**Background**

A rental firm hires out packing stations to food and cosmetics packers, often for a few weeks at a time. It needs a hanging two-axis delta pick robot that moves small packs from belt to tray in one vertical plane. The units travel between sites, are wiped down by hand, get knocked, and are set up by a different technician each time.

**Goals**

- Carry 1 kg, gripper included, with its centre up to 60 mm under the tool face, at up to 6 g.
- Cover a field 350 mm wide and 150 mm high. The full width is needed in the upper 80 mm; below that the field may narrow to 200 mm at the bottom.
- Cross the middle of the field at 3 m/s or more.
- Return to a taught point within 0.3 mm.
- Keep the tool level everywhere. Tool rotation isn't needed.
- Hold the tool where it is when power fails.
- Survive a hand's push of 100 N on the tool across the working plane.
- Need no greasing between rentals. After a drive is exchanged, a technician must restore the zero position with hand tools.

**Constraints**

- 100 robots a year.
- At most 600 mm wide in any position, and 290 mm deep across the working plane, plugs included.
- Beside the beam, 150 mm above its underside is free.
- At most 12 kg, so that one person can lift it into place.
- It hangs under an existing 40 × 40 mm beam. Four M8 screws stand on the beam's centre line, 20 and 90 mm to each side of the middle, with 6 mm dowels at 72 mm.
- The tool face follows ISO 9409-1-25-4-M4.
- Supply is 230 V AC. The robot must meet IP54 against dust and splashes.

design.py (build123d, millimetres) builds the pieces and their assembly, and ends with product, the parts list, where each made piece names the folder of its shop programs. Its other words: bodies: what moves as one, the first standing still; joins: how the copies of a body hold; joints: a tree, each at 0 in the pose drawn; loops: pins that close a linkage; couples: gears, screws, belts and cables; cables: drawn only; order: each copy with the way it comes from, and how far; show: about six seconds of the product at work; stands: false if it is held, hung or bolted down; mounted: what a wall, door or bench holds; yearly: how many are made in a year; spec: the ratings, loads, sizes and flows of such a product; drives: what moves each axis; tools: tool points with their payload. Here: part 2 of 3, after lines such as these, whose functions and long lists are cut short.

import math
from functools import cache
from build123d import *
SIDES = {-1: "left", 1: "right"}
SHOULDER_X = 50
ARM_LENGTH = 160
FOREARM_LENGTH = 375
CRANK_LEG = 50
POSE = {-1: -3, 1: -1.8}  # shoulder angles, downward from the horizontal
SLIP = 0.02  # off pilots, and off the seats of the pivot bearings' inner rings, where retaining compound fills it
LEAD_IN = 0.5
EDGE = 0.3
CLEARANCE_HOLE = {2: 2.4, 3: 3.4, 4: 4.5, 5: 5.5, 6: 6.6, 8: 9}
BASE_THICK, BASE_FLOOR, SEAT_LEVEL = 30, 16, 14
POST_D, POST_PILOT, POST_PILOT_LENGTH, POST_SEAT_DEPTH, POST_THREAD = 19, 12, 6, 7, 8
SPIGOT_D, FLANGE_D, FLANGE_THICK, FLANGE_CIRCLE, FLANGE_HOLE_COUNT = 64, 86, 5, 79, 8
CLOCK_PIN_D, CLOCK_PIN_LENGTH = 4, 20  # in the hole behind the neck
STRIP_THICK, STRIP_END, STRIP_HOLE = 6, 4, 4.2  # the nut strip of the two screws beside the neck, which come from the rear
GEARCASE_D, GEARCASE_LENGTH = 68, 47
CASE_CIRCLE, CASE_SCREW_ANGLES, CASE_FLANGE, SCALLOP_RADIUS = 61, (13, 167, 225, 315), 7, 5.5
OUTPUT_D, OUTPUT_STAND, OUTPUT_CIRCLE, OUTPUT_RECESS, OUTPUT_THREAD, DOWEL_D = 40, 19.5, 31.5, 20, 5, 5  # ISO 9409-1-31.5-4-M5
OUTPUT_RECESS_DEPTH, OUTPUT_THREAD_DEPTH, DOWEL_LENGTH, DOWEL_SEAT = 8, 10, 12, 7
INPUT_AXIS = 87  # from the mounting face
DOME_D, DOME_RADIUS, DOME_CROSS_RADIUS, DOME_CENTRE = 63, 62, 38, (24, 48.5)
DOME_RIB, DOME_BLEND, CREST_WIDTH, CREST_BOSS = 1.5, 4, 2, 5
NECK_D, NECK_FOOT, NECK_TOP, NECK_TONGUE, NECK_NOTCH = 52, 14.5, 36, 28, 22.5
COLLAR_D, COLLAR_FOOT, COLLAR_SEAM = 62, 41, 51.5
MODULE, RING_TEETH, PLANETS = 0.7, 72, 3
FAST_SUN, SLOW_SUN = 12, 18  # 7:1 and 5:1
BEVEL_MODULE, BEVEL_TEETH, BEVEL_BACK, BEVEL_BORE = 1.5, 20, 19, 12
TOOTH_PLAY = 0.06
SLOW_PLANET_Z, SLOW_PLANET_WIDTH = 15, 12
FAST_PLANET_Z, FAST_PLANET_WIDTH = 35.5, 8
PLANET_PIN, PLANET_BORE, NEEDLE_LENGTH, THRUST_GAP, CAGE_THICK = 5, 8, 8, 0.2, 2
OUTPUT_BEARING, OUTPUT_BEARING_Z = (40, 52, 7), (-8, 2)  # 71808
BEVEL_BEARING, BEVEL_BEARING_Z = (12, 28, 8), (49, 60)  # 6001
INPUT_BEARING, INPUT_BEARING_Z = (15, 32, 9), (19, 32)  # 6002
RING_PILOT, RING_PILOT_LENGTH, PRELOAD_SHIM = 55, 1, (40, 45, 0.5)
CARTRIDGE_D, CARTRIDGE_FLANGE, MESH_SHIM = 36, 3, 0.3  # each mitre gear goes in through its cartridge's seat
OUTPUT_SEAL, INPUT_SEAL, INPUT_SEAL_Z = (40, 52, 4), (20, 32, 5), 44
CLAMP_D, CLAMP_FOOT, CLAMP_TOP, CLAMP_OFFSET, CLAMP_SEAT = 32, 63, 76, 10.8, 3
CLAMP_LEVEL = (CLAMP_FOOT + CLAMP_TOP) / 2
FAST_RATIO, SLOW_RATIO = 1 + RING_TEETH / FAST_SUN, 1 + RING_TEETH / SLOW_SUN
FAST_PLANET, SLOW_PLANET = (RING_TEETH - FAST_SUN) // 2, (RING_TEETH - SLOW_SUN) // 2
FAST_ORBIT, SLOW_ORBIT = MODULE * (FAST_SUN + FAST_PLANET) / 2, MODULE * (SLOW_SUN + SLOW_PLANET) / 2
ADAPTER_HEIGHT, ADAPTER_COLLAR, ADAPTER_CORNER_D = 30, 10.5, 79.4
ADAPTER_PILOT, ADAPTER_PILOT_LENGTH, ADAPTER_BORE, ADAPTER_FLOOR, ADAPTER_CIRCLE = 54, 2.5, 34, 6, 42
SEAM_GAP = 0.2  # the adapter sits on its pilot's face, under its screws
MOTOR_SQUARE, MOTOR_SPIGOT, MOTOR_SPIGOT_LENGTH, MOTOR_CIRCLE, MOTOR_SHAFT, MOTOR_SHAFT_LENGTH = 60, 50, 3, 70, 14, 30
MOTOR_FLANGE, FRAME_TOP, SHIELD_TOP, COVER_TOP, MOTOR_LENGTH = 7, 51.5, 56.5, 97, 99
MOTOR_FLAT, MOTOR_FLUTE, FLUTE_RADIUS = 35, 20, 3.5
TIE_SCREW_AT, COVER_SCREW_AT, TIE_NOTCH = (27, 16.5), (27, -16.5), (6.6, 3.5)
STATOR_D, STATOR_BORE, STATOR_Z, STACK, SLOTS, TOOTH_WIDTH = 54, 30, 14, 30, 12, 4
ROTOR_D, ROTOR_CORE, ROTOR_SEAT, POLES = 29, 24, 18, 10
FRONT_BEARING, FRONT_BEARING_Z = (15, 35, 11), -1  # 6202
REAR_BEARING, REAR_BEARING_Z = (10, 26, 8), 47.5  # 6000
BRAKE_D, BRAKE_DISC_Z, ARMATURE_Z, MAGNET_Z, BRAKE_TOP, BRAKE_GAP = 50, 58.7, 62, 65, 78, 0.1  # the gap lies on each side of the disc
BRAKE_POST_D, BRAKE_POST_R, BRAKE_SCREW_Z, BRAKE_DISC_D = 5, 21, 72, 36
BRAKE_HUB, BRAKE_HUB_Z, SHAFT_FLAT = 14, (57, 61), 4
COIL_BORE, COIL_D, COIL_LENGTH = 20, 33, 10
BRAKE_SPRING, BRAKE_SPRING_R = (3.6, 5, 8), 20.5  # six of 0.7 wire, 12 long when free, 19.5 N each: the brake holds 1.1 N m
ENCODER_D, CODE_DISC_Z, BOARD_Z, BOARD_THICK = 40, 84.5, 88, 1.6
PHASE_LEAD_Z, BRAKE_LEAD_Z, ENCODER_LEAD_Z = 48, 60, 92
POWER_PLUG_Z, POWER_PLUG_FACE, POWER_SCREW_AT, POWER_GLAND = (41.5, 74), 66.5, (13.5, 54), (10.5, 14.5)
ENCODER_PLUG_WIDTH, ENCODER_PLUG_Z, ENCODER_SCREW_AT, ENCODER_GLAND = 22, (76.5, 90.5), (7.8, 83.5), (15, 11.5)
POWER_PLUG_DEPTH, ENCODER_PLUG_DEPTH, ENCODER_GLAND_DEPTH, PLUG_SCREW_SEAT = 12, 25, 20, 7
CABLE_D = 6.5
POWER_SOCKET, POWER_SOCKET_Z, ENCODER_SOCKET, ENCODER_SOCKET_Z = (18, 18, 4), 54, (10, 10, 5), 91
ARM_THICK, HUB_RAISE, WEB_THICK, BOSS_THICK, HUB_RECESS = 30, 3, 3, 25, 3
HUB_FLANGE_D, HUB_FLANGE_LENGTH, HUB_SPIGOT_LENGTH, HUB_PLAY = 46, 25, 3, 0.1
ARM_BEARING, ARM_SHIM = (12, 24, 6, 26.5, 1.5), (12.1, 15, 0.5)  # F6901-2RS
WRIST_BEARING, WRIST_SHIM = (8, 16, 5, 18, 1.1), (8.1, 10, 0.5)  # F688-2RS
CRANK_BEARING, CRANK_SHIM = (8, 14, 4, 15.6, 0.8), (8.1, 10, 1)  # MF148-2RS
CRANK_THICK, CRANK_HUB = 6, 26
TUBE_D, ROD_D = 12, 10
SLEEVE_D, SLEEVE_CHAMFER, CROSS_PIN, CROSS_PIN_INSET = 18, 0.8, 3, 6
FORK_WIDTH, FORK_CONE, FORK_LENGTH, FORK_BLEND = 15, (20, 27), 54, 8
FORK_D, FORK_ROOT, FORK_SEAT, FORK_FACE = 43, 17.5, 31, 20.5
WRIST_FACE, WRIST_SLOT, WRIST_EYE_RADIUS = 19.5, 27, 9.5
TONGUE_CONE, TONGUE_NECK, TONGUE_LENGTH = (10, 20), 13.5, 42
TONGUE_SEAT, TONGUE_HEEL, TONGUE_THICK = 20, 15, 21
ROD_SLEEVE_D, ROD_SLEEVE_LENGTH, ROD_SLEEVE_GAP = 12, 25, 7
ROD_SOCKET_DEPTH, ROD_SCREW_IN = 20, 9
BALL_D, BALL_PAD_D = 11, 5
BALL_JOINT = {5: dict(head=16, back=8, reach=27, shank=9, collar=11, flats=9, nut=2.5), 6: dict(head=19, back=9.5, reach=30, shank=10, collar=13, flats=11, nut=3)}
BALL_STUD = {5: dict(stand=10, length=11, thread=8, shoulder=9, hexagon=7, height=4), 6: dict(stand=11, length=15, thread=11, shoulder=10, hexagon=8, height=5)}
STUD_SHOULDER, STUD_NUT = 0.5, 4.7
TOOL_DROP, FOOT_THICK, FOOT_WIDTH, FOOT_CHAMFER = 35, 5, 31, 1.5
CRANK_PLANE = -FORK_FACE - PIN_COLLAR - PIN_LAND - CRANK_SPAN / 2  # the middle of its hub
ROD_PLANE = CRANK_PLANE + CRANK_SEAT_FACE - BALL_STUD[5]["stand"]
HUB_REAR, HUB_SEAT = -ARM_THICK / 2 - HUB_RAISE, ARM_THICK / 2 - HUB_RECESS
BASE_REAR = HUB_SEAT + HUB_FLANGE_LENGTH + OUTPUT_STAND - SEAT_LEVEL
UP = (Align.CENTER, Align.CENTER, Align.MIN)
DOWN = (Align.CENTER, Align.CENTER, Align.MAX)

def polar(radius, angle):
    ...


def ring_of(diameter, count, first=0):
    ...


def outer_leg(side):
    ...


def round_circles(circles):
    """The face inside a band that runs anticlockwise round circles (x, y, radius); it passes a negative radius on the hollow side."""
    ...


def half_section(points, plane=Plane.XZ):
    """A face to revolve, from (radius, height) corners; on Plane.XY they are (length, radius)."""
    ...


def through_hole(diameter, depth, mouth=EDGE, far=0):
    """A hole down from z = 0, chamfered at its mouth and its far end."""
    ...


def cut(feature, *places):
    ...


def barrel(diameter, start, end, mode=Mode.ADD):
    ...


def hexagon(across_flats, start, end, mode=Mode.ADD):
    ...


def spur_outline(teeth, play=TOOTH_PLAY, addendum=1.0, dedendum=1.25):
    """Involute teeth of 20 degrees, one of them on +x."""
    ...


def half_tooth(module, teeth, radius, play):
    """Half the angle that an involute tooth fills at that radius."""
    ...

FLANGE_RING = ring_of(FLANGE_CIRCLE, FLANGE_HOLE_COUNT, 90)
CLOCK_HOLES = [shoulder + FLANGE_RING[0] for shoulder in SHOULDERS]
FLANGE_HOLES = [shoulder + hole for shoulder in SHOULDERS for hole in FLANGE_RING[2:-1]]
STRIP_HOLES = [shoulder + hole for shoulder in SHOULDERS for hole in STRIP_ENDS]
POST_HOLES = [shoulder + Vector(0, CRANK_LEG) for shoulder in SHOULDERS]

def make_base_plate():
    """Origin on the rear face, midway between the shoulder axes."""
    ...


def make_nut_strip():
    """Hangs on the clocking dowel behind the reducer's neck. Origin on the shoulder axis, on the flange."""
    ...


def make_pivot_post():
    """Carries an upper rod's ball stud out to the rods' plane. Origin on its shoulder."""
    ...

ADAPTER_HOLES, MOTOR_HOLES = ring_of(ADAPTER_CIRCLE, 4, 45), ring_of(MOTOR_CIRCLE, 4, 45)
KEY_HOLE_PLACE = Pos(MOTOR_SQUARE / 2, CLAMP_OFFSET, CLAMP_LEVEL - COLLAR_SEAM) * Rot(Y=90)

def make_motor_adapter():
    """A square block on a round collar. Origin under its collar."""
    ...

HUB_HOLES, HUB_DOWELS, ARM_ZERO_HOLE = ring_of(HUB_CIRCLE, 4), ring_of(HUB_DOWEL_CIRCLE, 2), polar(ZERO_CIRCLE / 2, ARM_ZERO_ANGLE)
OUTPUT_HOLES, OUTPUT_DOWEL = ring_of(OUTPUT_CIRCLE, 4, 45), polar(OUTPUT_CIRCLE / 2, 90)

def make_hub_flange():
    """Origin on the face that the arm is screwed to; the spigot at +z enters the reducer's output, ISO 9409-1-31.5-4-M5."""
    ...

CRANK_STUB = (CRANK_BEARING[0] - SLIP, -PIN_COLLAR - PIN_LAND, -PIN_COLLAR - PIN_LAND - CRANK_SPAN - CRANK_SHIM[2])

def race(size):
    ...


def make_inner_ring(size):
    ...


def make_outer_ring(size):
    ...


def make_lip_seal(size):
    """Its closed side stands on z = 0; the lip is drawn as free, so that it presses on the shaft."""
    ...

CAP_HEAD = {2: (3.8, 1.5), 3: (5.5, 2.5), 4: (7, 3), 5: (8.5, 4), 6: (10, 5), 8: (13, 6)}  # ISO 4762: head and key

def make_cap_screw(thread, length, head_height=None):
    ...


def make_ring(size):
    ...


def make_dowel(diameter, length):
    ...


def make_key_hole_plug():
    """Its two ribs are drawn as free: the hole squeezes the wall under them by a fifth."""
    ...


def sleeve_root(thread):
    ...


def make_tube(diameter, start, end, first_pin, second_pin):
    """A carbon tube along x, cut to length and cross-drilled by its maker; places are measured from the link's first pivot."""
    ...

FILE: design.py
def make_rod_tube(length):
    seat, pin = ROD_SLEEVE_LENGTH - ROD_SOCKET_DEPTH, ROD_SLEEVE_LENGTH - CROSS_PIN_INSET
    return make_tube(ROD_D, sleeve_root(5) + seat, length - sleeve_root(6) - seat, sleeve_root(5) + pin, length - sleeve_root(6) - pin)


BALL_MOUTH, BALL_NECK, BALL_THREAD_DEPTH = 3.5, 5.5, 14


@cache
def make_ball_socket(thread):
    """The ball's centre is the origin; the tapped shank points along +x, the stud leaves along +z."""
    size = BALL_JOINT[thread]
    r, reach, shank, collar, back = size["head"] / 2, size["reach"], size["shank"] / 2, size["collar"] / 2, size["back"]
    with BuildPart() as socket:
        with BuildSketch(Plane.XZ):
            with BuildLine():
                Polyline((0, BALL_MOUTH), (r, BALL_MOUTH), (r, 4 - back), (r - 1, 3 - back), (r - 2, 3 - back), (r - 2, 2.2 - back), (4.5, 2.2 - back))
                RadiusArc((4.5, 2.2 - back), (0, -back), 5.7)
                Line((0, -back), (0, BALL_MOUTH))
            make_face()
        revolve(axis=Axis.Z)
        revolve(half_section([(0, 0), (0, 3.3), (r - 1, 3.3), (r + 3.5, shank), (reach - 5, shank), (reach - 4, collar), (reach, collar), (reach, 0)], Plane.XY), Axis.X)
        for way in (-1, 1):
            with Locations((reach, 0, way * size["flats"])):
                Box(9, 2 * size["collar"], size["flats"], mode=Mode.SUBTRACT)
        with Locations((r + 3.5, 0)):  # a round pad on each face of the neck
            Cylinder(BALL_PAD_D / 2, size["shank"] + 1)
        Sphere((BALL_D + 0.04) / 2, mode=Mode.SUBTRACT)
        with Locations(Pos(X=reach) * Rot(Y=90)):
            Cylinder(thread / 2, BALL_THREAD_DEPTH, align=DOWN, mode=Mode.SUBTRACT)
    return socket.part


@cache
def make_ball_stud(thread):
    size = BALL_STUD[thread]
    with BuildPart() as stud:
        Sphere(BALL_D / 2)
        barrel(BALL_NECK, 0, size["stand"])
        hexagon(size["hexagon"], size["stand"] - STUD_SHOULDER - size["height"], size["stand"])
        barrel(size["shoulder"], size["stand"] - STUD_SHOULDER, size["stand"])
        barrel(thread, size["stand"], size["stand"] + size["length"])
        chamfer(stud.edges().group_by(Axis.Z)[-1], LEAD_IN)
    return stud.part


@cache
def make_ball_boot(thread):
    """Its lip is drawn as free, so that it grips the stud's neck."""
    stud = BALL_STUD[thread]
    r, neck, top = BALL_JOINT[thread]["head"] / 2 - 1.5, BALL_NECK / 2 - 0.4, stud["stand"] - STUD_SHOULDER - stud["height"] - 0.2
    with BuildPart() as boot:
        revolve(half_section([(r, BALL_MOUTH), (r, top - 1), (r - 1, top), (neck, top), (neck, top - 0.5), (r - 1.2, top - 0.5), (r - 0.5, top - 1.2), (r - 0.5, BALL_MOUTH)]), Axis.Z)
    return boot.part


# ================================================================ bought: the reducer
CASE_HOLES = [polar(CASE_CIRCLE / 2, angle) for angle in CASE_SCREW_ANGLES]
INPUT_FRAME = Pos(Z=INPUT_AXIS) * Rot(X=-90)  # z up the motor's axis, from the shoulder axis
CIRCLIP = (38, 45, 1.5)
CIRCLIP_Z = OUTPUT_BEARING_Z[0] - PRELOAD_SHIM[2] - CIRCLIP[2]
CARRIER_PILOT = 6
WHEEL_FLANGE_Z = GEARCASE_LENGTH - RING_PILOT_LENGTH  # the wheel's cartridge also centres the bevel housing on the ring gear
INPUT_FLANGE_Z = COLLAR_SEAM - ADAPTER_PILOT_LENGTH - CARTRIDGE_FLANGE  # the adapter sits on the input's cartridge
ADAPTER_THREAD_DEPTH = 10


@cache
def make_output_housing():
    """Spigot, flange and bearing seats; each bearing goes in from its own end."""
    seat, first, second = OUTPUT_BEARING[1], *OUTPUT_BEARING_Z
    with BuildPart() as housing:
        barrel(SPIGOT_D - SLIP, -SEAT_LEVEL, 0)
        chamfer(housing.edges().group_by(Axis.Z)[0], LEAD_IN)
        barrel(FLANGE_D, 0, FLANGE_THICK)
        chamfer(housing.edges().group_by(Axis.Z)[-1], LEAD_IN)
        barrel(GEARCASE_D, FLANGE_THICK, SLOW_PLANET_Z)
        barrel(seat, -SEAT_LEVEL, first + OUTPUT_BEARING[2], Mode.SUBTRACT)
        barrel(seat - 3, -SEAT_LEVEL, second, Mode.SUBTRACT)
        barrel(seat, second, second + OUTPUT_BEARING[2], Mode.SUBTRACT)
        barrel(RING_PILOT, second + OUTPUT_BEARING[2], SLOW_PLANET_Z, Mode.SUBTRACT)
        with Locations(*FLANGE_RING):
            barrel(CLEARANCE_HOLE[4], 0, FLANGE_THICK, Mode.SUBTRACT)
        with Locations(*CASE_HOLES):
            barrel(4, FLANGE_THICK, SLOW_PLANET_Z, Mode.SUBTRACT)
    return housing.part


@cache
def make_gearcase():
    """The ring gear of both stages; the case screws clamp it between the two housings."""
    with BuildPart() as case:
        barrel(GEARCASE_D, SLOW_PLANET_Z, GEARCASE_LENGTH)
        barrel(RING_PILOT - SLIP, SLOW_PLANET_Z - RING_PILOT_LENGTH, SLOW_PLANET_Z)
        barrel(RING_PILOT, WHEEL_FLANGE_Z, GEARCASE_LENGTH, Mode.SUBTRACT)
        extrude(spur_outline(RING_TEETH, -TOOTH_PLAY, 1.25, 0.9), GEARCASE_LENGTH, dir=(0, 0, 1), mode=Mode.SUBTRACT)
        with Locations(*CASE_HOLES):
            barrel(CLEARANCE_HOLE[4], SLOW_PLANET_Z, GEARCASE_LENGTH, Mode.SUBTRACT)
    return case.part


def flange_ring(bore, outside, start, thick, holes):
    barrel(outside - SLIP, start, start + thick)
    barrel(bore, start, start + thick, Mode.SUBTRACT)
    for hole in holes:
        with Locations(hole):
            barrel(CLEARANCE_HOLE[4], start, start + thick, Mode.SUBTRACT)


def cartridge(bearing, seats, flange_d, flange_z, holes=()):
    """A flanged sleeve that takes a mitre gear's two bearings, one from each end."""
    start, end = min(seats[0], flange_z), max(seats[1] + bearing[2], flange_z + CARTRIDGE_FLANGE)
    with BuildPart() as sleeve:
        flange_ring(bearing[1], flange_d, flange_z, CARTRIDGE_FLANGE, holes)
        barrel(CARTRIDGE_D - SLIP, start, end)
        barrel(bearing[1] - 3, start, end, Mode.SUBTRACT)
        barrel(bearing[1], start, seats[0] + bearing[2], Mode.SUBTRACT)
        barrel(bearing[1], seats[1], end, Mode.SUBTRACT)
    return sleeve.part


@cache
def make_wheel_cartridge():
    return cartridge(BEVEL_BEARING, BEVEL_BEARING_Z, RING_PILOT, WHEEL_FLANGE_Z)


@cache
def make_input_cartridge():
    return cartridge(INPUT_BEARING, INPUT_BEARING_Z, ADAPTER_PILOT, INPUT_FLANGE_Z, ADAPTER_HOLES)


@cache
def make_mesh_shim():
    """Under each cartridge's flange; its thickness sets the mesh."""
    with BuildPart() as shim:
        flange_ring(CARTRIDGE_D + 0.2, ADAPTER_PILOT, 0, MESH_SHIM, ADAPTER_HOLES)
    return shim.part


def dome(swell):
    """The outside of the bend, from the neck down to the barrel."""
    half = DOME_D / 2 + 2
    crown = DOME_RADIUS + swell
    edge = crown - DOME_CROSS_RADIUS + math.sqrt(DOME_CROSS_RADIUS**2 - half**2)
    corners = [(-half, edge), (-half, 0), (half, 0), (half, edge)]
    section = Face(Wire([Edge.make_three_point_arc(corners[0], (0, crown), corners[3]), *Wire.make_polygon(corners, close=False).edges()]))
    return Pos(0, *DOME_CENTRE) * Solid.revolve(section, 360, Axis.X)


@cache
def make_bevel_housing():
    face = GEARCASE_LENGTH + CASE_FLANGE
    with BuildPart() as ridge:  # a chin under the neck, and a rib down the middle
        with BuildSketch(Plane.XY.offset(face)):
            with Locations((0, NECK_FOOT)):
                Ellipse(NECK_TONGUE / 2, NECK_FOOT + 1)
                Rectangle(4, DOME_D / 2 + NECK_FOOT - 1, align=(Align.CENTER, Align.MAX))
            split(bisect_by=Plane.ZX.offset(NECK_FOOT), keep=Keep.BOTTOM)
        extrude(amount=INPUT_AXIS)
        add(dome(DOME_RIB), mode=Mode.INTERSECT)
    with BuildPart() as crest:  # the rib runs on over the chin, narrower, to a round boss
        with BuildSketch(Plane.XY.offset(INPUT_AXIS)):
            with Locations((0, NECK_FOOT - CREST_BOSS / 3)):
                Circle(CREST_BOSS / 2)
                Rectangle(CREST_WIDTH, NECK_FOOT - 1, align=(Align.CENTER, Align.MAX))
        extrude(amount=NECK_D)
        add(dome(2.5 * DOME_RIB), mode=Mode.INTERSECT)
    with BuildPart() as neck:
        with BuildSketch(Plane.XZ):
            with BuildLine():
                Polyline((NECK_D / 2, NECK_TOP), (NECK_D / 2, NECK_FOOT), (0, NECK_FOOT), (0, COLLAR_SEAM - SEAM_GAP), (COLLAR_D / 2, COLLAR_SEAM - SEAM_GAP), (COLLAR_D / 2, COLLAR_FOOT))
                RadiusArc((COLLAR_D / 2, COLLAR_FOOT), (NECK_D / 2, NECK_TOP), 7)
            make_face()
        revolve(axis=Axis.Z)
        with BuildSketch(Plane.XY.offset(NECK_FOOT)):  # notches that free the two upper screws
            with Locations((0, -NECK_D / 2)):
                Rectangle(2 * NECK_D, NECK_D)
            Rectangle(NECK_TONGUE, 2 * NECK_D, mode=Mode.SUBTRACT)
            Circle(NECK_D / 2 - 3, mode=Mode.SUBTRACT)
        extrude(amount=NECK_NOTCH - NECK_FOOT, mode=Mode.SUBTRACT)
    with BuildPart() as housing:
        with BuildSketch(Plane.XZ):  # a barrel with round shoulders
            with BuildLine():
                Polyline((0, INPUT_AXIS + 25), (0, face), (DOME_D / 2, face), (DOME_D / 2, INPUT_AXIS + 2))
                RadiusArc((DOME_D / 2, INPUT_AXIS + 2), (0, INPUT_AXIS + 25), -34)
            make_face()
        revolve(axis=Axis.Z)
        add(dome(0), mode=Mode.INTERSECT)
        fillet([edge for edge in housing.edges().filter_by(GeomType.BSPLINE) if edge.center().Y < 0], DOME_BLEND)
        add([ridge.part, crest.part])
        add(INPUT_FRAME * neck.part)
        with Locations(*CASE_HOLES):
            barrel(2 * SCALLOP_RADIUS, face, 2 * INPUT_AXIS, Mode.SUBTRACT)
        barrel(GEARCASE_D, GEARCASE_LENGTH, face)
        with Locations(*CASE_HOLES):
            barrel(CLEARANCE_HOLE[4], GEARCASE_LENGTH, face, Mode.SUBTRACT)
        with Locations((0, 0, INPUT_AXIS)):
            Sphere(13.5, mode=Mode.SUBTRACT)
        barrel(CARTRIDGE_D, GEARCASE_LENGTH, INPUT_AXIS - 5, Mode.SUBTRACT)
        barrel(RING_PILOT, GEARCASE_LENGTH, WHEEL_FLANGE_Z + CARTRIDGE_FLANGE + MESH_SHIM, Mode.SUBTRACT)
        with Locations(INPUT_FRAME):
            floor = INPUT_FLANGE_Z - MESH_SHIM
            barrel(CARTRIDGE_D, 5, COLLAR_SEAM, Mode.SUBTRACT)
            cut(through_hole(ADAPTER_PILOT, COLLAR_SEAM - SEAM_GAP - floor), Pos(Z=COLLAR_SEAM - SEAM_GAP))
            with Locations(*ADAPTER_HOLES):
                barrel(4, floor - ADAPTER_THREAD_DEPTH, floor, Mode.SUBTRACT)
    return housing.part


def planet_pins(orbit, start, width):
    with Locations(*ring_of(2 * orbit, PLANETS)):
        barrel(PLANET_PIN, start - THRUST_GAP, start + width + THRUST_GAP + CAGE_THICK)


@cache
def make_output_carrier():
    """The output flange, ISO 9409-1-31.5-4-M5, which carries the slow stage's planets."""
    shoulder = OUTPUT_BEARING_Z[1] + OUTPUT_BEARING[2]
    with BuildPart() as carrier:
        barrel(OUTPUT_D, -SEAT_LEVEL - 1, shoulder)
        barrel(OUTPUT_D - SLIP, -OUTPUT_STAND, -SEAT_LEVEL - 1)
        chamfer(carrier.edges().group_by(Axis.Z)[0], LEAD_IN)
        barrel(race(OUTPUT_BEARING), shoulder, shoulder + 1)
        barrel(47, shoulder + 1, SLOW_PLANET_Z - THRUST_GAP)
        planet_pins(SLOW_ORBIT, SLOW_PLANET_Z, SLOW_PLANET_WIDTH)
        cut(make_ring(CIRCLIP), Pos(Z=CIRCLIP_Z))
        barrel(CARRIER_PILOT + 0.05, SLOW_PLANET_Z - 8, SLOW_PLANET_Z, Mode.SUBTRACT)
        cut(through_hole(OUTPUT_RECESS, OUTPUT_RECESS_DEPTH), Pos(Z=-OUTPUT_STAND) * Rot(X=180))
        with Locations(*OUTPUT_HOLES):
            barrel(OUTPUT_THREAD, -OUTPUT_STAND, OUTPUT_THREAD_DEPTH - OUTPUT_STAND, Mode.SUBTRACT)
        with Locations(OUTPUT_DOWEL):
            barrel(DOWEL_D, -OUTPUT_STAND, DOWEL_SEAT - OUTPUT_STAND, Mode.SUBTRACT)
    return carrier.part


@cache
def make_middle_carrier():
    """The slow stage's sun, which carries the fast stage's planets."""
    disc = SLOW_PLANET_Z + SLOW_PLANET_WIDTH + CAGE_THICK + 1.5
    with BuildPart() as carrier:
        extrude(Pos(Z=SLOW_PLANET_Z) * spur_outline(SLOW_SUN), disc - SLOW_PLANET_Z, dir=(0, 0, 1))
        barrel(CARRIER_PILOT, SLOW_PLANET_Z - 7, SLOW_PLANET_Z)
        barrel(45, disc, FAST_PLANET_Z - THRUST_GAP)
        planet_pins(FAST_ORBIT, FAST_PLANET_Z, FAST_PLANET_WIDTH)
        barrel(CARRIER_PILOT + 0.05, disc, FAST_PLANET_Z, Mode.SUBTRACT)
    return carrier.part


@cache
def make_carrier_plate(orbit):
    with BuildPart() as plate:
        barrel(45, 0, CAGE_THICK)
        barrel(20, 0, CAGE_THICK, Mode.SUBTRACT)
        with Locations(*ring_of(2 * orbit, PLANETS)):
            barrel(PLANET_PIN, 0, CAGE_THICK, Mode.SUBTRACT)
    return plate.part


@cache
def make_planet(teeth, width):
    with BuildPart() as planet:
        extrude(spur_outline(teeth), width, dir=(0, 0, 1))
        barrel(PLANET_BORE, 0, width, Mode.SUBTRACT)
    return planet.part


@cache
def make_needle_cage():
    with BuildPart() as cage:
        add(make_ring((PLANET_PIN + 0.04, PLANET_BORE, NEEDLE_LENGTH)))
        with Locations((0, 0, NEEDLE_LENGTH / 2)):
            with PolarLocations(PLANET_PIN / 2, 8):
                Box(PLANET_BORE / 2, 0.7, NEEDLE_LENGTH - 2, mode=Mode.SUBTRACT)
    return cage.part


@cache
def make_sun_shaft():
    """The fast stage's sun on the shaft of the bevel wheel."""
    collar = FAST_PLANET_Z + FAST_PLANET_WIDTH + CAGE_THICK + 1
    with BuildPart() as shaft:
        extrude(Pos(Z=FAST_PLANET_Z) * spur_outline(FAST_SUN), collar - FAST_PLANET_Z, dir=(0, 0, 1))
        barrel(CARRIER_PILOT, FAST_PLANET_Z - 4, FAST_PLANET_Z)
        barrel(race(BEVEL_BEARING) - 2, collar, BEVEL_BEARING_Z[0])
        barrel(BEVEL_BORE, BEVEL_BEARING_Z[0], INPUT_AXIS - 11)
    return shaft.part


@cache
def make_bevel_gear():
    """One of the mitre pair, shrunk onto its shaft. The pitch cone's apex is the origin; a tooth gap lies on +x."""
    m, cone = BEVEL_MODULE, BEVEL_MODULE * BEVEL_TEETH / math.sqrt(2)
    along, across = Vector(1, 0, 1).normalized(), Vector(1, 0, -1).normalized()
    toe = 0.7

    def corner(share, height):
        point = (along * cone + across * height) * share
        return point.X, point.Z

    def gap(share):
        teeth = BEVEL_TEETH * math.sqrt(2)
        radii = (cone - 0.9 * m, cone, cone + 1.3 * m)
        flank = [polar(r, 180 / teeth - half_tooth(m, teeth, r, 2 * TOOTH_PLAY)) - Vector(cone, 0) for r in radii]
        near, far = ([Vector(p.X, way * p.Y) * share for p in flank] for way in (1, -1))
        floor = [Vector(-1.25 * m, way * 0.7 * flank[0].Y) * share for way in (1, -1)]
        edges = [Edge.make_three_point_arc(*near), Edge.make_line(near[2], far[2]), Edge.make_three_point_arc(*far[::-1]), *Wire.make_polygon([far[0], floor[1], floor[0], near[0]], close=False).edges()]
        return Plane(along * cone * share, x_dir=across, z_dir=along) * Wire(edges)

    with BuildPart() as gear:
        hub, inner = race(INPUT_BEARING) / 2 - 2, corner(toe, -2 * m)
        revolve(half_section([(BEVEL_BORE / 2, inner[1]), inner, corner(toe, m), corner(1, m), corner(1, -2 * m), (hub, corner(1, -2 * m)[1]), (hub, BEVEL_BACK), (BEVEL_BORE / 2, BEVEL_BACK)]), Axis.Z)
        with PolarLocations(0, BEVEL_TEETH):
            add(Solid.make_loft([gap(toe - 0.1), gap(1.1)], ruled=True), mode=Mode.SUBTRACT)
    return gear.part


CLAMP_SCREW_LENGTH = 12
CLAMP_SCREW_PLACE = Pos(CLAMP_SEAT, CLAMP_OFFSET, CLAMP_LEVEL) * Rot(Y=90)


@cache
def make_input_shaft():
    """Its slit hub clamps the motor's shaft. z runs up from the shoulder axis."""
    shoulder = INPUT_BEARING_Z[1] + INPUT_BEARING[2]
    with BuildPart() as shaft:
        barrel(BEVEL_BORE, 11, BEVEL_BACK)
        barrel(INPUT_BEARING[0], BEVEL_BACK, shoulder)
        barrel(INPUT_SEAL[0], shoulder, CLAMP_FOOT)
        barrel(CLAMP_D, CLAMP_FOOT, CLAMP_TOP)
        cut(through_hole(MOTOR_SHAFT, CLAMP_TOP - COLLAR_SEAM + 1, LEAD_IN), Pos(Z=CLAMP_TOP))
        with Locations((0, CLAMP_D / 2, CLAMP_FOOT - 7)):
            Box(1.2, CLAMP_D, CLAMP_D, align=UP, mode=Mode.SUBTRACT)
        with Locations(CLAMP_SCREW_PLACE):
            barrel(CAP_HEAD[4][0] + 0.5, 0, CLAMP_D, Mode.SUBTRACT)
            barrel(CLEARANCE_HOLE[4], -CLAMP_SEAT, 0, Mode.SUBTRACT)
            barrel(4, -CLAMP_D, -CLAMP_SEAT, Mode.SUBTRACT)
    return shaft.part


# ================================================================ bought: the servo motor
MOTOR_FRONT = Plane.XZ.offset(MOTOR_SQUARE / 2)  # x across, y up the motor, z outward
TIE_SCREWS = [Vector(TIE_SCREW_AT).rotate(Axis.Z, angle) for angle in range(0, 360, 90)]
COVER_SCREWS = [Vector(COVER_SCREW_AT).rotate(Axis.Z, angle) for angle in (0, 180)]
POWER_SCREWS, ENCODER_SCREWS = ([(way * x, z) for way in (-1, 1)] for x, z in (POWER_SCREW_AT, ENCODER_SCREW_AT))
BRAKE_POSTS, BRAKE_SPRINGS = ring_of(2 * BRAKE_POST_R, 3, 90), ring_of(2 * BRAKE_SPRING_R, 6)
PLUG_THREAD_DEPTH = 4


def motor_section():
    """A square whose corners are fluted for the flange screws."""
    half, flat, blend = MOTOR_SQUARE / 2, MOTOR_FLAT / 2, MOTOR_FLUTE - MOTOR_FLAT / 2
    corner = [(half - blend, flat, blend), (MOTOR_FLUTE + FLUTE_RADIUS, MOTOR_FLUTE + FLUTE_RADIUS, -FLUTE_RADIUS), (flat, half - blend, blend)]
    turned = [(Vector(x, y).rotate(Axis.Z, angle), r) for angle in range(0, 360, 90) for x, y, r in corner]
    return round_circles([(p.X, p.Y, r) for p, r in turned])


def screw_holes(places, diameter, start, end):
    with Locations(*places):
        barrel(diameter, start, end, Mode.SUBTRACT)


def tie_notches(level, into_flute):
    """A window round each tie screw, open to the side; the cover's also opens into the flute."""
    (x, y), r, outside = TIE_SCREW_AT, TIE_NOTCH[0] / 2, MOTOR_SQUARE / 2 + 1
    far = [(outside, MOTOR_FLUTE + 1, 0), (x - r, MOTOR_FLUTE + 1, 0)] if into_flute else [(outside, y + r, 0)]
    for angle in range(0, 360, 90):
        extrude(Rot(Z=angle) * Pos(Z=level) * round_circles([(x, y, r), (outside, y - r, 0), *far]), TIE_NOTCH[1], dir=(0, 0, 1), mode=Mode.SUBTRACT)


def lead_way(width, height, level):
    with Locations(MOTOR_FRONT.location * Pos(0, level)):
        Box(width, height, 8, align=DOWN, mode=Mode.SUBTRACT)


@cache
def make_motor_flange():
    bearing_top = FRONT_BEARING_Z + FRONT_BEARING[2]
    with BuildPart() as flange:
        with BuildSketch():
            RectangleRounded(MOTOR_SQUARE, MOTOR_SQUARE, 3)
        extrude(amount=MOTOR_FLANGE)
        barrel(MOTOR_SPIGOT - SLIP, -MOTOR_SPIGOT_LENGTH, 0)
        chamfer(flange.edges().group_by(Axis.Z)[0], LEAD_IN)
        barrel(FRONT_BEARING[1] + 6, MOTOR_FLANGE, bearing_top)
        barrel(FRONT_BEARING[1], FRONT_BEARING_Z, bearing_top, Mode.SUBTRACT)
        barrel(FRONT_BEARING[1] - 5, FRONT_BEARING_Z - 0.5, FRONT_BEARING_Z, Mode.SUBTRACT)
        barrel(FRONT_BEARING[0] + 0.6, -MOTOR_SPIGOT_LENGTH, 0, Mode.SUBTRACT)
        screw_holes(MOTOR_HOLES, CLEARANCE_HOLE[4], 0, MOTOR_FLANGE)
        screw_holes(TIE_SCREWS, 3, 0, MOTOR_FLANGE)
        tie_notches(0, into_flute=False)
    return flange.part


@cache
def make_motor_frame():
    with BuildPart() as frame:
        extrude(Pos(Z=MOTOR_FLANGE) * motor_section(), FRAME_TOP - MOTOR_FLANGE, dir=(0, 0, 1))
        barrel(STATOR_D, MOTOR_FLANGE, FRAME_TOP, Mode.SUBTRACT)
        screw_holes(TIE_SCREWS, CLEARANCE_HOLE[3], MOTOR_FLANGE, FRAME_TOP)
        lead_way(11, 3, PHASE_LEAD_Z)
    return frame.part


@cache
def make_motor_shield():
    with BuildPart() as shield:
        extrude(Pos(Z=FRAME_TOP) * motor_section(), SHIELD_TOP - FRAME_TOP, dir=(0, 0, 1))
        chamfer(shield.edges().group_by(Axis.Z)[0] + shield.edges().group_by(Axis.Z)[-1], EDGE)
        barrel(REAR_BEARING[1] + 5, REAR_BEARING_Z, FRAME_TOP)
        barrel(REAR_BEARING[1], REAR_BEARING_Z, REAR_BEARING_Z + REAR_BEARING[2], Mode.SUBTRACT)
        barrel(REAR_BEARING[1] - 4, REAR_BEARING_Z, SHIELD_TOP, Mode.SUBTRACT)
        screw_holes(TIE_SCREWS, CLEARANCE_HOLE[3], FRAME_TOP, SHIELD_TOP)
        screw_holes(COVER_SCREWS + BRAKE_POSTS, 3, FRAME_TOP, SHIELD_TOP)
        with Locations(MOTOR_FRONT):
            screw_holes(POWER_SCREWS, 2, -PLUG_THREAD_DEPTH, 0)
    return shield.part


@cache
def make_motor_cover():
    with BuildPart() as cover:
        extrude(Pos(Z=SHIELD_TOP) * motor_section(), COVER_TOP - SHIELD_TOP, dir=(0, 0, 1))
        with Locations((0, 0, COVER_TOP)):
            Cone(MOTOR_FLUTE + 2, MOTOR_FLUTE, MOTOR_LENGTH - COVER_TOP, align=UP)
        barrel(STATOR_D, SHIELD_TOP, COVER_TOP - 2, Mode.SUBTRACT)
        tie_notches(SHIELD_TOP, into_flute=True)
        screw_holes(COVER_SCREWS, CLEARANCE_HOLE[3], SHIELD_TOP, COVER_TOP)
        lead_way(6, 4, BRAKE_LEAD_Z)
        lead_way(4, 4, ENCODER_LEAD_Z)
        with Locations(MOTOR_FRONT):
            screw_holes(ENCODER_SCREWS, 2, -PLUG_THREAD_DEPTH - 1, 0)
    return cover.part

@cache
def make_stator():
    with BuildPart() as stator:
        with BuildSketch(Plane.XY.offset(STATOR_Z)):
            Circle(STATOR_BORE / 2 + 1.5)
            with PolarLocations(STATOR_BORE / 2, SLOTS, 180 / SLOTS):
                Rectangle(4, 1.5, mode=Mode.SUBTRACT)
            with PolarLocations(STATOR_BORE / 2 - 1, SLOTS):
                Rectangle((STATOR_D - STATOR_BORE) / 2 - 1, TOOTH_WIDTH, align=(Align.MIN, Align.CENTER))
            Circle(STATOR_BORE / 2, mode=Mode.SUBTRACT)
        extrude(amount=STACK)
        with Locations((0, 0, STATOR_Z)):
            add(make_ring((STATOR_D - 6, STATOR_D, STACK)))
    return stator.part


WINDING_D = STATOR_D - 8


@cache
def make_winding():
    """A coil on each tooth, joined by the ring that takes the three phase leads."""
    inner = STATOR_BORE / 2 + 2
    with BuildPart() as coil:
        with BuildSketch(Plane.YZ.offset(inner)):
            with Locations((0, STATOR_Z + STACK / 2)):
                RectangleRounded(2 * TOOTH_WIDTH + 0.4, STACK + 6, 3)
                Rectangle(TOOTH_WIDTH, STACK, mode=Mode.SUBTRACT)
        extrude(amount=WINDING_D / 2 - inner)
    with BuildPart() as winding:
        with PolarLocations(0, SLOTS):
            add(coil.part)
        with Locations((0, 0, PHASE_LEAD_Z - 1.5)):
            add(make_ring((2 * inner + 2, WINDING_D - 1, 3)))
    return winding.part


THERMISTOR_X, THERMISTOR_FACE = -4.3, WINDING_D / 2 + 1.5


@cache
def make_thermistor():
    with BuildPart() as thermistor:
        with Locations((THERMISTOR_X, 2 - THERMISTOR_FACE, PHASE_LEAD_Z + 0.5)):
            Box(2, 4, 2)
        barrel(WINDING_D - 1, 0, FRAME_TOP, Mode.SUBTRACT)
    return thermistor.part


@cache
def make_motor_shaft():
    shoulder = FRONT_BEARING_Z + FRONT_BEARING[2]
    with BuildPart() as shaft:
        barrel(MOTOR_SHAFT, -MOTOR_SHAFT_LENGTH, -MOTOR_SPIGOT_LENGTH)
        chamfer(shaft.edges().group_by(Axis.Z)[0], LEAD_IN)
        barrel(FRONT_BEARING[0], -MOTOR_SPIGOT_LENGTH, shoulder)
        barrel(ROTOR_SEAT, shoulder, STATOR_Z + STACK)
        barrel(REAR_BEARING[0] + 4, STATOR_Z + STACK, REAR_BEARING_Z)
        barrel(REAR_BEARING[0], REAR_BEARING_Z, BRAKE_TOP + 2)
        barrel(6, BRAKE_TOP + 2, CODE_DISC_Z + 1)
        with Locations((SHAFT_FLAT, 0, BRAKE_HUB_Z[0])):  # drives the brake's hub
            Box(REAR_BEARING[0], REAR_BEARING[0], MOTOR_LENGTH, align=(Align.MIN, Align.CENTER, Align.MIN), mode=Mode.SUBTRACT)
    return shaft.part


@cache
def make_rotor():
    with BuildPart() as rotor:
        with BuildSketch(Plane.XY.offset(STATOR_Z)):
            Circle(ROTOR_D / 2)
            with PolarLocations(ROTOR_D / 2, POLES):
                Rectangle(ROTOR_D - ROTOR_CORE, 1.5, mode=Mode.SUBTRACT)
            Circle(ROTOR_SEAT / 2, mode=Mode.SUBTRACT)
        extrude(amount=STACK)
    return rotor.part


COIL_LEAD_Z = MAGNET_Z + COIL_LENGTH - 3


def coil_lead_way(y):
    """A slot in the brake's rim, from y outward."""
    with Locations((0, y, SHIELD_TOP)):
        Box(6, BRAKE_D, MAGNET_Z + COIL_LENGTH - SHIELD_TOP, align=(Align.CENTER, Align.MAX, Align.MIN), mode=Mode.SUBTRACT)


@cache
def make_brake_plate():
    """The fixed friction face, with three posts that guide the armature. The brake's screws run through them into the end shield."""
    with BuildPart() as plate:
        barrel(BRAKE_D, SHIELD_TOP, BRAKE_DISC_Z - BRAKE_GAP)
        with Locations(*BRAKE_POSTS):
            barrel(BRAKE_POST_D, SHIELD_TOP, MAGNET_Z)
        barrel(COIL_BORE, SHIELD_TOP, MAGNET_Z, Mode.SUBTRACT)
        screw_holes(BRAKE_POSTS, CLEARANCE_HOLE[3], SHIELD_TOP, MAGNET_Z)
        coil_lead_way(-BRAKE_POST_R)
    return plate.part


@cache
def make_brake_magnet():
    """The pot for the coil and the springs."""
    with BuildPart() as brake:
        barrel(BRAKE_D, MAGNET_Z, BRAKE_TOP)
        barrel(REAR_BEARING[0] + 2, MAGNET_Z, BRAKE_TOP, Mode.SUBTRACT)
        cut(make_ring((COIL_BORE, COIL_D, COIL_LENGTH)), Pos(Z=MAGNET_Z))
        screw_holes(BRAKE_SPRINGS, BRAKE_SPRING[1] + 0.4, MAGNET_Z, MAGNET_Z + BRAKE_SPRING[2])
        screw_holes(BRAKE_POSTS, CLEARANCE_HOLE[3], MAGNET_Z, BRAKE_TOP)
        screw_holes(BRAKE_POSTS, CAP_HEAD[3][0] + 0.5, BRAKE_SCREW_Z, BRAKE_TOP)
        coil_lead_way(1 - COIL_D / 2)
    return brake.part


@cache
def make_brake_armature():
    with BuildPart() as armature:
        barrel(BRAKE_D, ARMATURE_Z, MAGNET_Z)
        barrel(REAR_BEARING[0] + 2, ARMATURE_Z, MAGNET_Z, Mode.SUBTRACT)
        screw_holes(BRAKE_POSTS, BRAKE_POST_D + 0.2, ARMATURE_Z, MAGNET_Z)
        coil_lead_way(-BRAKE_POST_R)
    return armature.part


@cache
def make_brake_hub():
    """A square that is pressed onto the shaft's flat."""
    with BuildPart() as hub:
        with BuildSketch(Plane.XY.offset(BRAKE_HUB_Z[0])):
            RectangleRounded(BRAKE_HUB, BRAKE_HUB, 2)
        extrude(amount=BRAKE_HUB_Z[1] - BRAKE_HUB_Z[0])
        add(make_motor_shaft(), mode=Mode.SUBTRACT)
    return hub.part


@cache
def make_brake_disc():
    """Slides on the hub's square, so that the springs squeeze it between armature and plate."""
    with BuildPart() as disc:
        with BuildSketch(Plane.XY.offset(BRAKE_DISC_Z)):
            Circle(BRAKE_DISC_D / 2)
            RectangleRounded(BRAKE_HUB + 0.1, BRAKE_HUB + 0.1, 2, mode=Mode.SUBTRACT)
        extrude(amount=ARMATURE_Z - BRAKE_GAP - BRAKE_DISC_Z)
    return disc.part


@cache
def make_code_disc():
    with BuildPart() as disc:
        barrel(12, BRAKE_TOP + 2, CODE_DISC_Z)
        barrel(ENCODER_D - 10, CODE_DISC_Z, CODE_DISC_Z + 1)
        barrel(6, BRAKE_TOP, BOARD_Z, Mode.SUBTRACT)
    return disc.part


HEADER_FACE = ENCODER_D / 2 - 3


@cache
def make_encoder_board():
    """With its reading head below, its processor and its header above."""
    top = BOARD_Z + BOARD_THICK
    with BuildPart() as board:
        barrel(ENCODER_D, BOARD_Z, top)
        with Locations((0, 11, BOARD_Z)):
            Box(7, 6, 1.8, align=DOWN)
        with Locations((0, 3, top)):
            Box(9, 9, 1.4, align=UP)
        with Locations((-11, 0, top), (11, 0, top)):
            Box(4, 5, 1.6, align=UP)
        with Locations((0, 2.5 - HEADER_FACE, top)):
            Box(10, 5, 4.4, align=UP)
    return board.part


def socket_key(size, play=0):
    """A socket's outline, with the rib that keys its plug."""
    Box(size[0] + play, size[1] + play, size[2] + play, align=UP, mode=Mode.SUBTRACT if play else Mode.ADD)
    with Locations((size[0] / 4, size[1] / 2)):
        Box(1.5 + play, 2 + play, size[2] + play, align=UP, mode=Mode.SUBTRACT if play else Mode.ADD)


@cache
def make_socket(size, pins):
    with BuildPart() as socket:
        socket_key(size)
        with GridLocations(size[0] / 4, size[1] / 2, pins // 2, 2):
            barrel(1.5, 1, size[2], Mode.SUBTRACT)
    return socket.part


def gland(size):
    """A ribbed cable nut, drawn tight on its cable; it hangs from z = 0."""
    diameter, length = size
    ribs = [(diameter / 2 - dip, -length * (k + share) / 5) for k in range(1, 5) for dip, share in ((0.6, 0), (0.6, 0.3), (0, 0.3), (0, 1))]
    with BuildPart() as nut:
        revolve(half_section([(CABLE_D / 2, 0), (diameter / 2 - 1, 0), (diameter / 2 - 1, -length / 5), *ribs, (CABLE_D / 2, -length)]), Axis.Z)
    return nut.part


@cache
def make_power_gland():
    return gland(POWER_GLAND)


@cache
def make_encoder_gland():
    return gland(ENCODER_GLAND)


@cache
def make_power_plug():
    """On the motor's front face: x across, y up the motor, z outward."""
    low, high = POWER_PLUG_Z
    with BuildPart() as plug:
        for level, width, top in ((0, MOTOR_FLAT, high), (POWER_PLUG_DEPTH, MOTOR_FLAT - 5, POWER_PLUG_FACE)):
            with BuildSketch(Plane.XY.offset(level)):
                with Locations((0, low)):
                    Rectangle(width, top - low, align=(Align.CENTER, Align.MIN))
        loft(ruled=True)
        screw_holes(POWER_SCREWS, CLEARANCE_HOLE[2], 0, PLUG_SCREW_SEAT)
        screw_holes(POWER_SCREWS, 6.4, PLUG_SCREW_SEAT, POWER_PLUG_DEPTH)
        with Locations((0, POWER_SOCKET_Z)):
            socket_key(POWER_SOCKET, 0.2)
        with Locations(Pos(0, low, POWER_PLUG_DEPTH / 2) * Rot(X=-90)):
            barrel(CABLE_D + 0.3, 0, 3, Mode.SUBTRACT)
    return plug.part


ENCODER_GLAND_TOP = POWER_PLUG_FACE + ENCODER_GLAND[1]


@cache
def make_encoder_plug():
    """Its cable leaves downward, in front of the power plug."""
    (low, knee), depth = ENCODER_PLUG_Z, ENCODER_PLUG_DEPTH
    with BuildPart() as plug:
        with BuildSketch(Plane.YZ):
            Polygon((low, 0), (MOTOR_LENGTH, 0), (MOTOR_LENGTH, depth - 3), (knee + 2.5, depth), (knee, depth), (low, 10), align=None)
        extrude(amount=ENCODER_PLUG_WIDTH / 2, both=True)
        with Locations(Pos(0, ENCODER_GLAND_TOP, ENCODER_GLAND_DEPTH) * Rot(X=-90)):
            barrel(9, 0, knee - ENCODER_GLAND_TOP)
            barrel(CABLE_D + 0.3, 0, 6, Mode.SUBTRACT)
        screw_holes(ENCODER_SCREWS, CLEARANCE_HOLE[2], 0, PLUG_SCREW_SEAT)
        screw_holes(ENCODER_SCREWS, 4.6, PLUG_SCREW_SEAT, depth)
        with Locations((0, ENCODER_SOCKET_Z)):
            socket_key(ENCODER_SOCKET, 0.2)
    return plug.part


# ================================================================ where the links stand
OVER = Rot(X=180)
BOTH_FACES = (Location(), OVER)


def heading(way):
    return math.degrees(math.atan2(way.Y, way.X))


def frame_at(point, angle=0, depth=0):
    return VIEW * Pos(point.X, point.Y, depth) * Rot(Z=angle)


def shoulder(side):
    return Vector(side * SHOULDER_X, 0)


def elbow(side):
    return shoulder(side) + polar(ARM_LENGTH, 90 - side * (90 + POSE[side]))


SPAN = elbow(1) - elbow(-1)
WRIST = elbow(-1) + polar(FOREARM_LENGTH, heading(SPAN) - math.degrees(math.acos(SPAN.length / 2 / FOREARM_LENGTH)))
PLUMB_LEG = Vector(0, CRANK_LEG)
VIEW = Pos(Z=TOOL_DROP - WRIST.Y) * Rot(X=90)  # x to the right, y up from the shoulder axes, z toward the viewer


def shoulder_values(x, drop):
    """What the controller sends to put the wrist at x, so far under the shoulders."""
    values = {}
    for side, name in SIDES.items():
        out = side * x - SHOULDER_X
        reach = math.hypot(out, drop)
        angle = math.atan2(drop, out) - math.acos((ARM_LENGTH**2 + reach**2 - FOREARM_LENGTH**2) / (2 * ARM_LENGTH * reach))
        values[f"{name} shoulder"] = round(math.degrees(angle) - POSE[side], 1)
    return values


def arm_turn(side):
    return -side * POSE[side]


def arm_at(side):
    return frame_at(shoulder(side), arm_turn(side))


def hub_at(side):
    return arm_at(side) * Pos(Z=HUB_SEAT)


def forearm_at(side):
    return frame_at(elbow(side), heading(WRIST - elbow(side)))


def far_end(length):
    return Pos(X=length) * Rot(Z=180)


def crank_at(side):
    return frame_at(elbow(side), 0, CRANK_PLANE)


def reducer_at(side):
    return frame_at(shoulder(side), 0, BASE_REAR + SEAT_LEVEL)


def input_at(side):
    return reducer_at(side) * INPUT_FRAME


def clamp_at(side):
    """The shaft clamp and its key hole face outward on each side."""
    return input_at(side) * Rot(Z=90 - 90 * side)


def adapter_at(side):
    return clamp_at(side) * Pos(Z=COLLAR_SEAM)


def motor_at(side):
    return input_at(side) * Pos(Z=COLLAR_SEAM + ADAPTER_HEIGHT)


def plugs_at(side):
    return motor_at(side) * MOTOR_FRONT.location


def gear_turns(side):
    """The angles of output carrier, middle carrier and sun shaft at which all teeth mesh."""
    ring_half_pitch = 180 / RING_TEETH
    middle = SLOW_RATIO * arm_turn(side)
    return arm_turn(side), middle, FAST_RATIO * (middle - ring_half_pitch) + ring_half_pitch


def planets_at(side, turn, orbit, teeth, start):
    """Each planet has a tooth in the ring's gap as it passes that gap."""
    return [reducer_at(side) * Pos(polar(orbit, turn + 360 * k / PLANETS)) * Pos(Z=start) * Rot(Z=360 * k / PLANETS + turn * (1 - RING_TEETH / teeth)) for k in range(PLANETS)]


def slow_planets_at(side):
    return planets_at(side, gear_turns(side)[0], SLOW_ORBIT, SLOW_PLANET, SLOW_PLANET_Z)


def fast_planets_at(side):
    return planets_at(side, gear_turns(side)[1], FAST_ORBIT, FAST_PLANET, FAST_PLANET_Z)


# Each rod runs from its crank (M5 end) to the base or the platform (M6 end). The two pitches differ, so a turn of the rod trims its length by 0.2.
RODS = [(side, level) for side in SIDES for level in ("upper", "lower")]


def rod_pivots(side, level):
    return (elbow(side) + PLUMB_LEG, shoulder(side) + PLUMB_LEG) if level == "upper" else (elbow(side) + outer_leg(side), WRIST + outer_leg(side))


def rod_end_at(rod, thread):
    near, far = rod_pivots(*rod)[:: 1 if thread == 5 else -1]
    return frame_at(near, heading(far - near), ROD_PLANE)


def faces(frame, level):
    """So far to the front and to the rear of a link's middle, looking outward."""
    return [frame * face * Pos(Z=level) for face in BOTH_FACES]


def flanged(frame, bearing, length):
    """The two bearings of a link, with their flanges on its faces."""
    return faces(frame, length / 2 + bearing[4] - bearing[2])


PLATFORM = frame_at(WRIST)
ARM_BEARINGS = [at for side in SIDES for at in flanged(forearm_at(side), ARM_BEARING, BOSS_THICK)]
CRANK_BEARINGS = [at for side in SIDES for at in flanged(crank_at(side), CRANK_BEARING, CRANK_HUB)]
WRIST_BEARINGS = [at for length in (2 * WRIST_FACE, TONGUE_THICK) for at in flanged(PLATFORM, WRIST_BEARING, length)]
STUB_ENDS = {side: frame_at(elbow(side), 45, CRANK_STUB[2] - FORK_FACE) for side in SIDES}
HUB_DOWEL_PLACES = [OUTPUT_DOWEL + Vector(0, 0, HUB_FLANGE_LENGTH + DOWEL_SEAT - DOWEL_LENGTH / 2), *HUB_DOWELS]
FOREARM_PINS = [forearm_at(side) * end * Pos(X=length - CROSS_PIN_INSET)
                for side in SIDES for end, length in ((Location(), FORK_LENGTH), (far_end(FOREARM_LENGTH), FORK_LENGTH if side < 0 else TONGUE_LENGTH))]
SCREW_LENGTH = dict(flange=16, strip=25, post=25, adapter=20, motor=16, output=25, hub=40, case=45, tie=55, cover=45, brake=20, plug=10)

if __name__ == "__main__":
    assembly = Compound(children=[
        VIEW * Pos(Z=BASE_REAR) * make_base_plate(),  # Base plate-1
        *[frame_at(at, 90, BASE_REAR) * make_pivot_post() for at in POST_HOLES],  # Pivot post
        *[frame_at(at, 0, BASE_REAR + BASE_FLOOR) * make_cap_screw(POST_THREAD, SCREW_LENGTH["post"]) for at in POST_HOLES],  # Post screw
        *[frame_at(at, 0, BASE_REAR + SEAT_LEVEL + FLANGE_THICK) * make_cap_screw(4, SCREW_LENGTH["flange"]) for at in FLANGE_HOLES],  # Flange screw
        *[frame_at(at, 0, BASE_REAR + SEAT_LEVEL + FLANGE_THICK + STRIP_THICK - CLOCK_PIN_LENGTH) * make_dowel(CLOCK_PIN_D, CLOCK_PIN_LENGTH) for at in CLOCK_HOLES],  # Clocking dowel
        *[reducer_at(s) * Pos(Z=FLANGE_THICK) * make_nut_strip() for s in SIDES],  # Nut strip
        *[frame_at(at, 0, BASE_REAR) * OVER * make_cap_screw(4, SCREW_LENGTH["strip"]) for at in STRIP_HOLES],  # Strip screw

        *[reducer_at(s) * make_output_housing() for s in SIDES],  # Output housing
        *[reducer_at(s) * make_gearcase() for s in SIDES],  # Ring gear case
        *[reducer_at(s) * make_bevel_housing() for s in SIDES],  # Bevel housing
        *[reducer_at(s) * make_wheel_cartridge() for s in SIDES],  # Wheel cartridge
        *[input_at(s) * make_input_cartridge() for s in SIDES],  # Input cartridge
        *[at * make_mesh_shim() for s in SIDES for at in (reducer_at(s) * Pos(Z=WHEEL_FLANGE_Z + CARTRIDGE_FLANGE), input_at(s) * Pos(Z=INPUT_FLANGE_Z - MESH_SHIM))],  # Mesh shim
        *[reducer_at(s) * Pos(at.X, at.Y, GEARCASE_LENGTH + CASE_FLANGE) * make_cap_screw(4, SCREW_LENGTH["case"]) for s in SIDES for at in CASE_HOLES],  # Case screw
        *[reducer_at(s) * Pos(Z=-SEAT_LEVEL) * make_lip_seal(OUTPUT_SEAL) for s in SIDES],  # Output seal
        *[reducer_at(s) * Pos(Z=z) * make_outer_ring(OUTPUT_BEARING) for s in SIDES for z in OUTPUT_BEARING_Z],  # Output bearing 71808 outer
        *[reducer_at(s) * Pos(Z=z) * make_inner_ring(OUTPUT_BEARING) for s in SIDES for z in OUTPUT_BEARING_Z],  # Output bearing 71808 inner
        *[reducer_at(s) * Pos(Z=CIRCLIP_Z + CIRCLIP[2]) * make_ring(PRELOAD_SHIM) for s in SIDES],  # Preload shim
        *[reducer_at(s) * Pos(Z=CIRCLIP_Z) * make_ring(CIRCLIP) for s in SIDES],  # Output retaining ring
        *[reducer_at(s) * Rot(Z=gear_turns(s)[0]) * make_output_carrier() for s in SIDES],  # Output carrier
        *[reducer_at(s) * Rot(Z=gear_turns(s)[0]) * Pos(Z=SLOW_PLANET_Z + SLOW_PLANET_WIDTH + THRUST_GAP) * make_carrier_plate(SLOW_ORBIT) for s in SIDES],  # Output carrier plate
        *[at * make_planet(SLOW_PLANET, SLOW_PLANET_WIDTH) for s in SIDES for at in slow_planets_at(s)],  # Slow planet
        *[at * Pos(Z=(SLOW_PLANET_WIDTH - NEEDLE_LENGTH) / 2) * make_needle_cage() for s in SIDES for at in slow_planets_at(s)],  # Slow needle cage
        *[reducer_at(s) * Rot(Z=gear_turns(s)[1]) * make_middle_carrier() for s in SIDES],  # Middle carrier
        *[reducer_at(s) * Rot(Z=gear_turns(s)[1]) * Pos(Z=FAST_PLANET_Z + FAST_PLANET_WIDTH + THRUST_GAP) * make_carrier_plate(FAST_ORBIT) for s in SIDES],  # Middle carrier plate
        *[at * make_planet(FAST_PLANET, FAST_PLANET_WIDTH) for s in SIDES for at in fast_planets_at(s)],  # Fast planet
        *[at * make_needle_cage() for s in SIDES for at in fast_planets_at(s)],  # Fast needle cage
        *[reducer_at(s) * Rot(Z=gear_turns(s)[2]) * make_sun_shaft() for s in SIDES],  # Sun shaft
        *[reducer_at(s) * Pos(Z=z) * make_outer_ring(BEVEL_BEARING) for s in SIDES for z in BEVEL_BEARING_Z],  # Bevel bearing 6001 outer
        *[reducer_at(s) * Pos(Z=z) * make_inner_ring(BEVEL_BEARING) for s in SIDES for z in BEVEL_BEARING_Z],  # Bevel bearing 6001 inner
        *[reducer_at(s) * Pos(Z=INPUT_AXIS) * OVER * make_bevel_gear() for s in SIDES],  # Bevel wheel
        *[input_at(s) * Rot(Z=180 / BEVEL_TEETH) * make_bevel_gear() for s in SIDES],  # Bevel pinion
        *[clamp_at(s) * make_input_shaft() for s in SIDES],  # Input shaft
        *[input_at(s) * Pos(Z=z) * make_outer_ring(INPUT_BEARING) for s in SIDES for z in INPUT_BEARING_Z],  # Input bearing 6002 outer
        *[input_at(s) * Pos(Z=z) * make_inner_ring(INPUT_BEARING) for s in SIDES for z in INPUT_BEARING_Z],  # Input bearing 6002 inner
        *[input_at(s) * Pos(Z=INPUT_SEAL_Z + INPUT_SEAL[2]) * OVER * make_lip_seal(INPUT_SEAL) for s in SIDES],  # Input seal
        *[clamp_at(s) * CLAMP_SCREW_PLACE * make_cap_screw(4, CLAMP_SCREW_LENGTH) for s in SIDES],  # Clamp screw

        *[adapter_at(s) * make_motor_adapter() for s in SIDES],  # Motor adapter
        *[adapter_at(s) * Pos(at.X, at.Y, ADAPTER_FLOOR) * make_cap_screw(4, SCREW_LENGTH["adapter"]) for s in SIDES for at in ADAPTER_HOLES],  # Adapter screw
        *[adapter_at(s) * KEY_HOLE_PLACE * make_key_hole_plug() for s in SIDES],  # Key hole plug

        *[motor_at(s) * make_motor_flange() for s in SIDES],  # Motor flange
        *[motor_at(s) * make_motor_frame() for s in SIDES],  # Motor frame
        *[motor_at(s) * make_motor_shield() for s in SIDES],  # Motor end shield
        *[motor_at(s) * make_motor_cover() for s in SIDES],  # Motor cover
        *[motor_at(s) * Pos(at.X, at.Y, SHIELD_TOP) * make_cap_screw(3, SCREW_LENGTH["tie"]) for s in SIDES for at in TIE_SCREWS],  # Motor tie screw
        *[motor_at(s) * Pos(at.X, at.Y, COVER_TOP) * make_cap_screw(3, SCREW_LENGTH["cover"], MOTOR_LENGTH - COVER_TOP) for s in SIDES for at in COVER_SCREWS],  # Motor cover screw
        *[motor_at(s) * make_stator() for s in SIDES],  # Stator
        *[motor_at(s) * make_winding() for s in SIDES],  # Stator winding
        *[motor_at(s) * make_thermistor() for s in SIDES],  # Winding thermistor
        *[motor_at(s) * make_motor_shaft() for s in SIDES],  # Motor shaft
        *[motor_at(s) * make_rotor() for s in SIDES],  # Rotor
        *[motor_at(s) * Pos(Z=FRONT_BEARING_Z) * make_outer_ring(FRONT_BEARING) for s in SIDES],  # Motor bearing 6202 outer
        *[motor_at(s) * Pos(Z=FRONT_BEARING_Z) * make_inner_ring(FRONT_BEARING) for s in SIDES],  # Motor bearing 6202 inner
        *[motor_at(s) * Pos(Z=REAR_BEARING_Z) * make_outer_ring(REAR_BEARING) for s in SIDES],  # Motor bearing 6000 outer
        *[motor_at(s) * Pos(Z=REAR_BEARING_Z) * make_inner_ring(REAR_BEARING) for s in SIDES],  # Motor bearing 6000 inner
        *[motor_at(s) * make_brake_plate() for s in SIDES],  # Brake plate
        *[motor_at(s) * make_brake_magnet() for s in SIDES],  # Brake magnet
        *[motor_at(s) * Pos(at.X, at.Y, BRAKE_SCREW_Z) * make_cap_screw(3, SCREW_LENGTH["brake"]) for s in SIDES for at in BRAKE_POSTS],  # Brake screw
        *[motor_at(s) * Pos(Z=MAGNET_Z + 1) * make_ring((COIL_BORE, COIL_D, COIL_LENGTH - 1)) for s in SIDES],  # Brake coil
        *[motor_at(s) * Pos(at.X, at.Y, MAGNET_Z) * make_ring(BRAKE_SPRING) for s in SIDES for at in BRAKE_SPRINGS],  # Brake spring
        *[motor_at(s) * make_brake_armature() for s in SIDES],  # Brake armature
        *[motor_at(s) * make_brake_hub() for s in SIDES],  # Brake hub
        *[motor_at(s) * make_brake_disc() for s in SIDES],  # Brake disc
        *[motor_at(s) * Pos(Z=BRAKE_TOP) * make_ring((ENCODER_D - 5, ENCODER_D, BOARD_Z - BRAKE_TOP)) for s in SIDES],  # Encoder housing
        *[motor_at(s) * make_code_disc() for s in SIDES],  # Encoder disc
        *[motor_at(s) * make_encoder_board() for s in SIDES],  # Encoder board
        *[plugs_at(s) * Pos(Y=POWER_SOCKET_Z) * make_socket(POWER_SOCKET, 8) for s in SIDES],  # Power socket
        *[plugs_at(s) * Pos(Y=ENCODER_SOCKET_Z) * make_socket(ENCODER_SOCKET, 6) for s in SIDES],  # Encoder socket
        *[motor_at(s) * Pos(at.X, at.Y, MOTOR_FLANGE) * make_cap_screw(4, SCREW_LENGTH["motor"]) for s in SIDES for at in MOTOR_HOLES],  # Motor screw
        *[plugs_at(s) * make_power_plug() for s in SIDES],  # Power plug
        *[plugs_at(s) * Pos(0, POWER_PLUG_Z[0], POWER_PLUG_DEPTH / 2) * Rot(X=-90) * make_power_gland() for s in SIDES],  # Power gland
        *[plugs_at(s) * make_encoder_plug() for s in SIDES],  # Encoder plug
        *[plugs_at(s) * Pos(0, ENCODER_GLAND_TOP, ENCODER_GLAND_DEPTH) * Rot(X=-90) * make_encoder_gland() for s in SIDES],  # Encoder gland
        *[plugs_at(s) * Pos(x, y, PLUG_SCREW_SEAT) * make_cap_screw(2, SCREW_LENGTH["plug"]) for s in SIDES for x, y in POWER_SCREWS + ENCODER_SCREWS],  # Plug screw

        *[hub_at(s) * make_hub_flange() for s in SIDES],  # Hub flange
